Subject: Rotatable straight nipples, CF40

Hello,

We build and service ultra-high vacuum chambers for research labs. Gauges, valves and small pumps often have to stand off the chamber, or join a second port that is already fixed. Please design us a rotatable straight nipple: a short straight tube connection with a CF40 flange at each end, which bolts up at whatever angle the two ports' holes happen to sit. We need 1,000 a year in batches of about 100, at no more than 80 euros each.

Both ends meet ports to ISO 3669, and need the same face. It has six 6.7 mm holes on a 58.7 mm circle, a 48.3 mm gasket recess, and a sealing edge on 41.9 mm, 0.65 mm under the face, with a 20° outer flank. The flat copper gaskets are 48.15 mm outside and 2 mm thick. Port flanges are 70 mm across, which yours must not exceed, and up to 13 mm thick. Our fitters use M6 x 35 bolts with washers and nuts, at 12 N m. Face to face must be 126 ± 0.5 mm, to suit existing pipework.

Inside, the pressure goes down to 1e-13 mbar, with air outside. Systems are baked at up to 450 °C. We need at least 25 l/s for air in molecular flow, and no more than 0.75 kg, as some of these hang from light gauge ports.

Each unit must leak less than 1e-9 mbar l/s of helium. We also spray helium at finished joints, so it must reach the seal with the flanges closed. Technicians inspect the sealing edges under a magnifier at every opening and need easy access.

I understand that you have lathes, mills, presses, sheet-metal work and several kinds of welding, and buy in castings, forgings, brazing, heat treatment, plating and vacuum cleaning.

Regards,
Purchasing, chamber systems

**Design reasoning**

**What the joint has to carry**

Air pressure is the small load. One bar outside a tube of this size gives a hoop stress of about 1 MPa.

The bolts are the large one. An M6 bolt at 12 N m pulls about 12 / (0.2 x 0.006) = 10 kN, so six pull 60 kN. All of it must pass through the sealing edge and the flange faces, at both ends, and survive a 450 °C bake.

The holes are 60° apart, so one end has to turn by at most 30° either way to meet any port.

**Which end turns, and how**

Slotted holes would need 30° each way, and would then run into each other. The bolts therefore need a ring that turns separately from the sealing edge.

Turning rings at both ends would work, but one is enough. The fitter bolts the fixed end first and then turns the ring at the other. A second ring adds a piece and another closely held height, which the price speaks against.

So there are four pieces: a tube, a fixed flange, a knife-edge insert on the tube's other end, and a bolt ring that pulls on the insert's back.

A spring wire could hold the ring on the insert. It would need grooves in both and would keep the ring in front of the edge. Left free, the ring slides back 126 - 2 x 12.7 = 100.6 mm along the tube and bares the edge for the magnifier. It can't come off, because its 38.9 mm lip bore won't pass the 48.1 mm insert.

**One bar or welded pieces**

Tube and fixed flange could be turned as one piece. That takes about 121 mm of 70 mm bar, or 3.7 kg, for some 0.4 kg of product. The 80 euro limit decides against it. Forging dies are hard to repay at 1,000 a year. Short lengths of bar and drawn tube, welded together, waste far less.

The three welded pieces are 304 stainless steel. It welds well, needs no coating in vacuum and expands almost like copper, so the bolts keep their load through a bake. 316LN would keep a harder edge after many bakes but costs more; the price decides for 304. The bolt ring isn't welded and needs a stronger steel, A-286, for the bolts' twist.

**The tube: flow against mass**

For a bore of 35 mm, the long-tube rule gives 12.1 x 3.5³ / 12.6 = 41 l/s. The entrance passes 11.6 x 9.62 = 112 l/s, and the two in series give 30 l/s. A 32 mm bore would give only about 24.

Drawn tube of 40 x 2.5 mm already has the 35 mm bore. Its outside is turned to 38.1 mm, which leaves a wall of 1.55 mm. Left at 40 mm, it would need a larger lip bore and cut the ring's seat from about 560 to 440 mm². A 3 mm wall would bring the product to about 0.79 kg, over the limit.

**Welds that trap no gas**

Each tube end sits in a 38.2 mm socket against a shoulder, 5 mm behind the flange's face. An outside weld would leave the socket gap open to vacuum, where it would release gas for weeks. At the insert it would also foul the ring's lip, which clears the tube by only 0.4 mm a side.

The TIG weld therefore runs inside. The throat is 36 mm, so 0.5 mm of the tube's end shows as a lip, which is melted into the corner without filler. The socket gap stays open to the air, and helium can reach the back of the weld.

**The sealing edge**

With the faces closed, half the gasket is 1 mm deep, so an edge 0.65 mm down sinks 0.35 mm into the copper. The tip has a 0.1 mm flat, on which its height can be gauged. Marks across the seal would leak, so the flank is turned, never milled.

On the insert, the tool runs off at the rim. On the fixed flange, the gasket wall stands in the way, so the flank ends at 44.6 mm in a relief groove 1.4 mm deep. The copper touches the flank only out to 42 + 2 x 0.35 / tan 20° = 43.9 mm, so the groove takes nothing from the seal.

**The loose ring**

The recess is 48.3 mm across and 7 mm deep. It turns on the insert with 0.2 mm of play, and its front part centres the gasket. The insert is 6.35 mm high from tip to back, which puts the edge at 0.65 mm. Two heights add up here, so both are held closely.

The ring bears on about 560 mm², from 39.3 to 47.5 mm across: 60,000 / 560 = 107 MPa, against the 304 insert's cold yield of 205. At 450 °C only about half of that yield is left, some 100 MPa, so the seat may give in a bake. The flange is 12.7 mm thick, which leaves a lip of 5.7 mm. Its shear is 60,000 / (π x 48.3 x 5.7) = 69 MPa, against a shear yield of about 0.58 x 600 = 350.

The bolts pull 7.6 mm outside the middle of the ring's seat and twist the ring. Local hoop stress is estimated at 240 to 320 MPa. A 304 ring would yield at 205, and sooner in a bake, so the ring is of age-hardened A-286 stainless steel. This yields near 600 MPa cold, stays well above 320 at 450 °C and expands much like 304. A 10 mm flange would raise the stress by about (12.7 / 10)², to as much as 520 MPa, too near the yield for a bake.

**Letting helium in**

Closed faces would seal off the gasket from the spray. Each face has two opposite round grooves, midway between bolt holes. They deepen from 0.8 mm at the rim to 1.26 mm at the gasket wall, and so pass 0.26 mm under the copper. They end at the wall's foot, clear of the knife edge.

**Making the pieces**

- Fixed flange: turned from 70 mm bar, drilled and grooved. Face, gasket wall and knife edge are turned last in one chucking, so that they run true together.
- Insert: turned from 50 mm bar, with the edge cut last in soft jaws on the rim.
- Ring: cut from 70 mm A-286 bar, bought already age-hardened. Face, recess and lip are turned in one chucking, then it is drilled and grooved.
- Tube: turned outside and satin-polished.

An outside diameter of 69.5 mm cleans up from 70 mm bar. The rims also carry a 1.4 mm vee groove. The nipple holds no bought parts; the customer has the bolts and gaskets.

**Order of assembly**

1. Clean the pieces; seat the tube in the fixed flange and weld inside.
2. Slide the ring on, recess toward the free end. It can't be added later.
3. Seat the insert in a fixture that presses on the floors inside the edges. Draw the ring back and weld inside.
4. Gauge the edges again, clean, test with helium and cap.

**Check against the brief**

- Any angle: met; the unbolted ring turns all round.
- CF40 faces: met by the sizes; the edges' height and flatness are to be tested after welding.
- Within 70 mm across: met, 69.5 mm.
- M6 x 35 bolts: length met. 12.7 + 13 + 3.2 for washers + 5.2 for the nut is 34.1 mm. Full load at 12 N m: met by the ring, by the estimate of at most 320 MPa against a yield near 600; not yet shown for the fixed flange and the insert (see weak spots). All three are to be tested under it.
- Length 126 ± 0.5 mm: 126 by the sizes; weld shrinkage is to be tested.
- Flow of 25 l/s: met, about 30.
- Mass of 0.75 kg: met, 0.65 kg.
- 1e-13 mbar, 450 °C bake and helium leakage: to be tested. All-metal construction and open sockets serve them.
- Helium to the closed seal: met by the grooves.
- Access to the edges: met. The ring slides clear; the fixed edge lies open in its recess.
- 80 euros: not costed; material, machining and welding must be priced for batches of 100 before release. Stock bar and tube, 304 and a single ring serve it; the ring's dearer A-286 works against it.

Weak spots:

- The stress in the twisted ring is only estimated, and is to be tested under full load and through a bake. Its A-286 costs more to buy and to cut than 304, which weighs on the 80 euros.
- The bolts twist the fixed flange too, which is 304 because it is welded. Without the ring's deep recess it is stiffer, but its outermost metal may still pass 205 MPa and take a slight set, the more so in a bake. Its stress must be worked out before release, cold and at 450 °C, and then tested. If it passes the yield, the flange needs a stronger weldable steel.
- The twisting ring presses unevenly on the insert, so the peak there is above 107 MPa. At 450 °C 304 yields at only about 100 MPa, so the insert needs a stronger weldable steel too, unless a closer calculation shows that the closed faces take enough of the load off it.
- Stood bare on its rotatable end, the nipple sinks 0.65 mm and rests on its knife edge. That end must stay capped.
- Nothing but friction holds the ring's angle until the bolts are in.

design.py (build123d, millimetres) builds the pieces and their assembly, and ends with product, the parts list, where each made piece names the folder of its shop programs. Its other words: bodies: what moves as one, the first standing still; joins: how the copies of a body hold; joints: a tree, each at 0 in the pose drawn; holds_by: the pair that keeps a setting, or hand, or load; stops: copies that meet at the end of a range; order: each copy with the way it comes from, and how far; show: about six seconds of the product at work; yearly: how many are made in a year; spec: the ratings, loads, sizes and flows of such a product; tolerances: datums, sizes and fits that matter, by piece.

FILE: design.py
"""CF40 straight nipple with one fixed and one rotatable flange."""
from math import radians, tan

from build123d import *


LENGTH = 126  # face to face
TUBE_D = 38.1
BORE_D = 35
THROAT_D = 36  # of fixed flange and insert: it bares a lip of the tube's end for the weld
SETBACK = 5  # from a flange's face to the tube's end
TUBE_L = LENGTH - 2 * SETBACK
SOCKET_D = TUBE_D + 0.1

FLANGE_D = 69.5
FLANGE_T = 12.7
RIM_CHAMFER = 0.6
RIM_GROOVE_W = 1.4  # 90 degree vee round the rim
RIM_GROOVE_Z = FLANGE_T / 2
LEAK_R = 1.25  # round grooves in the face, which lead helium from the rim to the gasket
LEAK_DEPTH = 0.8  # at the rim
LEAK_SLOPE = 2.5  # they deepen inward, to pass under the gasket's edge
LEAD_IN = 0.3  # chamfer where one piece enters another
EDGE_BREAK = 0.2  # at the mouths of holes and bores
ROOT_R = 0.2  # in turned corners

# CF40 face, ISO 3669; depths from the flange's face
BOLT_CIRCLE = 58.7
BOLT_COUNT = 6
BOLT_HOLE_D = 6.7
BOLT_START = 180 / BOLT_COUNT  # the leak grooves lie midway between holes
RECESS_D = 48.3  # wall round the copper gasket
KNIFE_D = 41.9
KNIFE_DEPTH = 0.65
KNIFE_FLAT = 0.1  # on the tip, where its height is gauged; no edge break
KNIFE_ANGLE = 20  # of the outer flank to the face; turned, with no radial marks
STEP_D = KNIFE_D - KNIFE_FLAT
FLANK_D = KNIFE_D + KNIFE_FLAT
FLOOR_DEPTH = 1.2  # inside the knife edge
RELIEF_D = 44.6  # beyond the copper's bite, the fixed flange's flank runs out into a groove
RELIEF_DEPTH = 1.4
LEAK_END_D = RECESS_D - 2 * ROOT_R  # the leak grooves end at the wall's foot, clear of the knife edge

# Rotatable end
SEAT_DEPTH = 7  # where the ring's lip bears on the insert
INSERT_D = RECESS_D - 0.2  # still free in the ring after welding
LIP_BORE_D = TUBE_D + 0.8  # clears a tube that is welded off centre in its socket
RING_TRAVEL = LENGTH - 2 * FLANGE_T

CLOCKING = 44  # of the leak grooves about the tube

STEEL = "stainless steel 304"
RING_STEEL = "stainless steel A-286"  # age-hardened; 304 would yield under the bolts' twist
SERVICE_C = [-200, 450]  # with copper gaskets
WELDMENT = ["Tube-1", "Fixed flange-1", "Knife-edge insert-1"]

# Points on the faces that are gauged
ON_FACE = [0, RECESS_D / 2 + 1, 0]
ON_WALL = [0, RECESS_D / 2, KNIFE_DEPTH]
ON_TIP = [0, KNIFE_D / 2, KNIFE_DEPTH]
ON_FLANK = [0, FLANK_D / 2 + 0.5, KNIFE_DEPTH + 0.5 * tan(radians(KNIFE_ANGLE))]
ON_STEP = [0, STEP_D / 2, (KNIFE_DEPTH + FLOOR_DEPTH - ROOT_R) / 2]
ON_SEAT = [0, KNIFE_D / 2, SEAT_DEPTH]
ON_INSERT_RIM = [0, INSERT_D / 2, SETBACK]
ON_SOCKET = [0, SOCKET_D / 2, (SETBACK + SEAT_DEPTH) / 2]
ON_SHOULDER = [0, THROAT_D / 2 + 0.5, SETBACK]
ON_LIP_BORE = [0, LIP_BORE_D / 2, (SEAT_DEPTH + FLANGE_T) / 2]
ON_TUBE = [TUBE_D / 2, 0, TUBE_L / 2]
ON_TUBE_ENDS = [[THROAT_D / 2, 0, z] for z in (0, TUBE_L)]
PORT_TOLERANCES = [{"at": ON_TIP, "place": 0.025, "ra": 0.8}, {"at": ON_FLANK, "place": 0.025, "ra": 0.8},
                   {"at": ON_STEP, "size": "JS10", "position": 0.1},
                   {"at": ON_SOCKET, "size": "H8"}, {"at": ON_SHOULDER, "place": 0.05}]


def flank_depth(d):
    """Depth of the knife edge's sloping flank at diameter d."""
    return KNIFE_DEPTH + (d - FLANK_D) / 2 * tan(radians(KNIFE_ANGLE))


def leak_depth(d):
    """Depth of a leak groove at diameter d."""
    return LEAK_DEPTH + (FLANGE_D - d) / 2 * tan(radians(LEAK_SLOPE))


def circles(part, d, *heights):
    """The edges of diameter d at these heights."""
    return [e for e in part.edges().filter_by(GeomType.CIRCLE)
            if abs(2 * e.radius - d) < 0.001 and any(abs(e.arc_center.Z - z) < 0.001 for z in heights)]


# Flanges and insert have the mating plane at z = 0 and their backs toward +z.
def flange_blank():
    """What fixed flange and bolt ring share: the grooved rim and the bolt holes."""
    with BuildPart() as blank:
        with BuildSketch():
            Circle(FLANGE_D / 2)
        extrude(amount=FLANGE_T)
        chamfer(circles(blank, FLANGE_D, 0, FLANGE_T), RIM_CHAMFER)
        with BuildSketch(Plane.XZ) as rim_groove:
            with Locations((FLANGE_D / 2, RIM_GROOVE_Z)):
                RegularPolygon(RIM_GROOVE_W / 2, 4)
            fillet(rim_groove.vertices().sort_by(Axis.X)[0], ROOT_R)
        revolve(axis=Axis.Z, mode=Mode.SUBTRACT)
        with PolarLocations(BOLT_CIRCLE / 2, BOLT_COUNT, BOLT_START):
            Hole(BOLT_HOLE_D / 2)
        chamfer(circles(blank, BOLT_HOLE_D, 0, FLANGE_T), EDGE_BREAK)
    return blank.part


def leak_grooves():  # two, opposite each other
    inner, outer = (Vector(d / 2, 0, leak_depth(d) - LEAK_R) for d in (LEAK_END_D, FLANGE_D + 1))
    with BuildPart() as grooves:
        with BuildSketch(Plane(inner, x_dir=(0, 1, 0), z_dir=outer - inner)):
            Circle(LEAK_R)
        extrude(amount=(outer - inner).length)
        mirror(about=Plane.YZ)
    return grooves.part


def port_hollow(back, foot):
    """Gasket recess, knife edge, throat, and tube socket out to the back face. foot leads from wall to flank."""
    with BuildPart() as hollow:
        with BuildSketch(Plane.XZ):
            Polygon((0, 0), (RECESS_D / 2, 0), *foot,
                    (FLANK_D / 2, KNIFE_DEPTH), (STEP_D / 2, KNIFE_DEPTH), (STEP_D / 2, FLOOR_DEPTH),
                    (THROAT_D / 2, FLOOR_DEPTH), (THROAT_D / 2, SETBACK),
                    (SOCKET_D / 2, SETBACK), (SOCKET_D / 2, back), (0, back), align=None)
        revolve(axis=Axis.Z)
        fillet(circles(hollow, STEP_D, FLOOR_DEPTH) + circles(hollow, SOCKET_D, SETBACK), ROOT_R)
        chamfer(circles(hollow, THROAT_D, FLOOR_DEPTH), EDGE_BREAK)
    return hollow.part


def make_tube():
    with BuildPart() as tube:
        with BuildSketch():
            Circle(TUBE_D / 2)
            Circle(BORE_D / 2, mode=Mode.SUBTRACT)
        extrude(amount=TUBE_L)
        chamfer(circles(tube, TUBE_D, 0, TUBE_L), LEAD_IN)
    return tube.part


def make_fixed_flange():
    relief = [(RECESS_D / 2, RELIEF_DEPTH), (RELIEF_D / 2, RELIEF_DEPTH), (RELIEF_D / 2, flank_depth(RELIEF_D))]
    with BuildPart() as flange:
        add(flange_blank())
        add(port_hollow(FLANGE_T, relief), mode=Mode.SUBTRACT)
        fillet(circles(flange, RECESS_D, RELIEF_DEPTH), ROOT_R)
        chamfer(circles(flange, RECESS_D, 0) + circles(flange, SOCKET_D, FLANGE_T), EDGE_BREAK)
        add(leak_grooves(), mode=Mode.SUBTRACT)
    return flange.part


def make_knife_edge_insert():
    with BuildPart() as insert:
        with BuildSketch():
            Circle(INSERT_D / 2)
        extrude(amount=SEAT_DEPTH)
        add(port_hollow(SEAT_DEPTH, [(RECESS_D / 2, flank_depth(RECESS_D))]), mode=Mode.SUBTRACT)
        chamfer(circles(insert, INSERT_D, SEAT_DEPTH), LEAD_IN)
        chamfer(circles(insert, SOCKET_D, SEAT_DEPTH), EDGE_BREAK)
    return insert.part


def make_bolt_ring():
    with BuildPart() as ring:
        add(flange_blank())
        Hole(LIP_BORE_D / 2)
        with BuildSketch():
            Circle(RECESS_D / 2)
        extrude(amount=SEAT_DEPTH, mode=Mode.SUBTRACT)
        fillet(circles(ring, RECESS_D, SEAT_DEPTH), ROOT_R)
        chamfer(circles(ring, RECESS_D, 0) + circles(ring, LIP_BORE_D, SEAT_DEPTH, FLANGE_T), EDGE_BREAK)
        add(leak_grooves(), mode=Mode.SUBTRACT)
    return ring.part


if __name__ == "__main__":
    assembly = Compound(children=[
        Pos(0, 0, SETBACK) * make_tube(),  # Tube-1
        Pos(0, 0, LENGTH) * Rot(Z=CLOCKING) * Rot(X=180) * make_fixed_flange(),  # Fixed flange-1
        Location() * make_knife_edge_insert(),  # Knife-edge insert-1
        Rot(Z=CLOCKING) * make_bolt_ring(),  # Bolt ring-1
    ])

product = {
    "name": "Rotatable CF40 straight vacuum nipple",
    "yearly": 1000,
    "pieces": {
        "Tube": {"folder": "tube", "material": STEEL, "finish": "brushed stainless"},
        "Fixed flange": {"folder": "fixed_flange", "material": STEEL, "finish": "stainless"},
        "Knife-edge insert": {"folder": "knife_edge_insert", "material": STEEL, "finish": "stainless"},
        "Bolt ring": {"folder": "bolt_ring", "material": RING_STEEL, "finish": "stainless"},
    },
    "bodies": {"weldment": WELDMENT, "ring": ["Bolt ring-1"]},
    # TIG all round inside: the tube's lip is melted into the corner, 1 deep or more; the sockets stay open to the air.
    # A fixture presses on the floors inside the knife edges. After welding these edges are flat to 0.025, parallel to 0.2.
    "joins": [["Tube-1", "Fixed flange-1", "weld"], ["Tube-1", "Knife-edge insert-1", "weld"]],
    # The ring turns all round until the installer's six M6 bolts clamp it; they are no pieces here
    "joints": [{"name": "ring", "type": "turn-slide", "on": "weldment", "moves": "ring",
                "at": [0, 0, SEAT_DEPTH], "axis": [0, 0, 1], "range": {"slide": [0, RING_TRAVEL]},
                "holds_by": "hand"}],  # unbolted, the ring is lifted by hand and falls back on the insert
    "stops": [{"joint": "ring.slide", "at": 0, "between": ["Bolt ring-1", "Knife-edge insert-1"]},
              {"joint": "ring.slide", "at": RING_TRAVEL, "between": ["Bolt ring-1", "Fixed flange-1"]}],
    "order": [{"put": ["Fixed flange-1"]},
              {"put": ["Tube-1"], "from": [0, 0, -1], "travel": FLANGE_T},
              {"put": ["Bolt ring-1"], "from": [0, 0, -1], "travel": FLANGE_T},
              {"put": ["Knife-edge insert-1"], "from": [0, 0, -1], "travel": FLANGE_T}],
    "show": [{"move": {"ring.slide": 60}, "seconds": 1.5},
             {"move": {"ring.turn": 90}, "seconds": 1},
             {"move": {"ring.slide": 0}, "seconds": 1.5},
             {"move": {"ring.turn": -90}, "seconds": 2}],
    "spec": {
        "size": [FLANGE_D, FLANGE_D, LENGTH], "grams": 650,
        "mates": [["Fixed flange-1", "CF40 flange", [0, 0, LENGTH], [0, 0, 1]],
                  ["Bolt ring-1", "CF40 flange", [0, 0, 0], [0, 0, -1]]],
        "vacuum": WELDMENT, "wetted": WELDMENT,
        "mbar": 1e-13, "bake_c": SERVICE_C[1], "range_c": SERVICE_C, "celsius": SERVICE_C,
        "loads": [{"in": "Tube-1", "bar": -1}],
        "flows": [{"of": "vacuum", "bar": -1, "in": [0, 0, SETBACK], "out": [0, 0, LENGTH - SETBACK], "bore": 34.8}],
    },
    "tolerances": {
        "Tube": {"general": "ISO 2768-mK", "datums": [ON_TUBE, ON_TUBE_ENDS[0]],
                 "features": [{"at": ON_TUBE, "size": "h9"}, *[{"at": end, "place": 0.05} for end in ON_TUBE_ENDS]]},
        "Fixed flange": {"general": "ISO 2768-fH", "datums": [ON_FACE, ON_WALL],
                         "features": [{"at": ON_WALL, "size": "H8"}, *PORT_TOLERANCES]},
        "Knife-edge insert": {"general": "ISO 2768-fH", "datums": [ON_SEAT, ON_INSERT_RIM],
                              "features": [{"at": ON_INSERT_RIM, "size": "h8"}, *PORT_TOLERANCES]},
        "Bolt ring": {"general": "ISO 2768-fH", "datums": [ON_FACE, ON_WALL],
                      "features": [{"at": ON_WALL, "size": "H8"}, {"at": ON_LIP_BORE, "size": "H11"},
                                   {"at": ON_SEAT, "place": 0.025}]},
    },
}
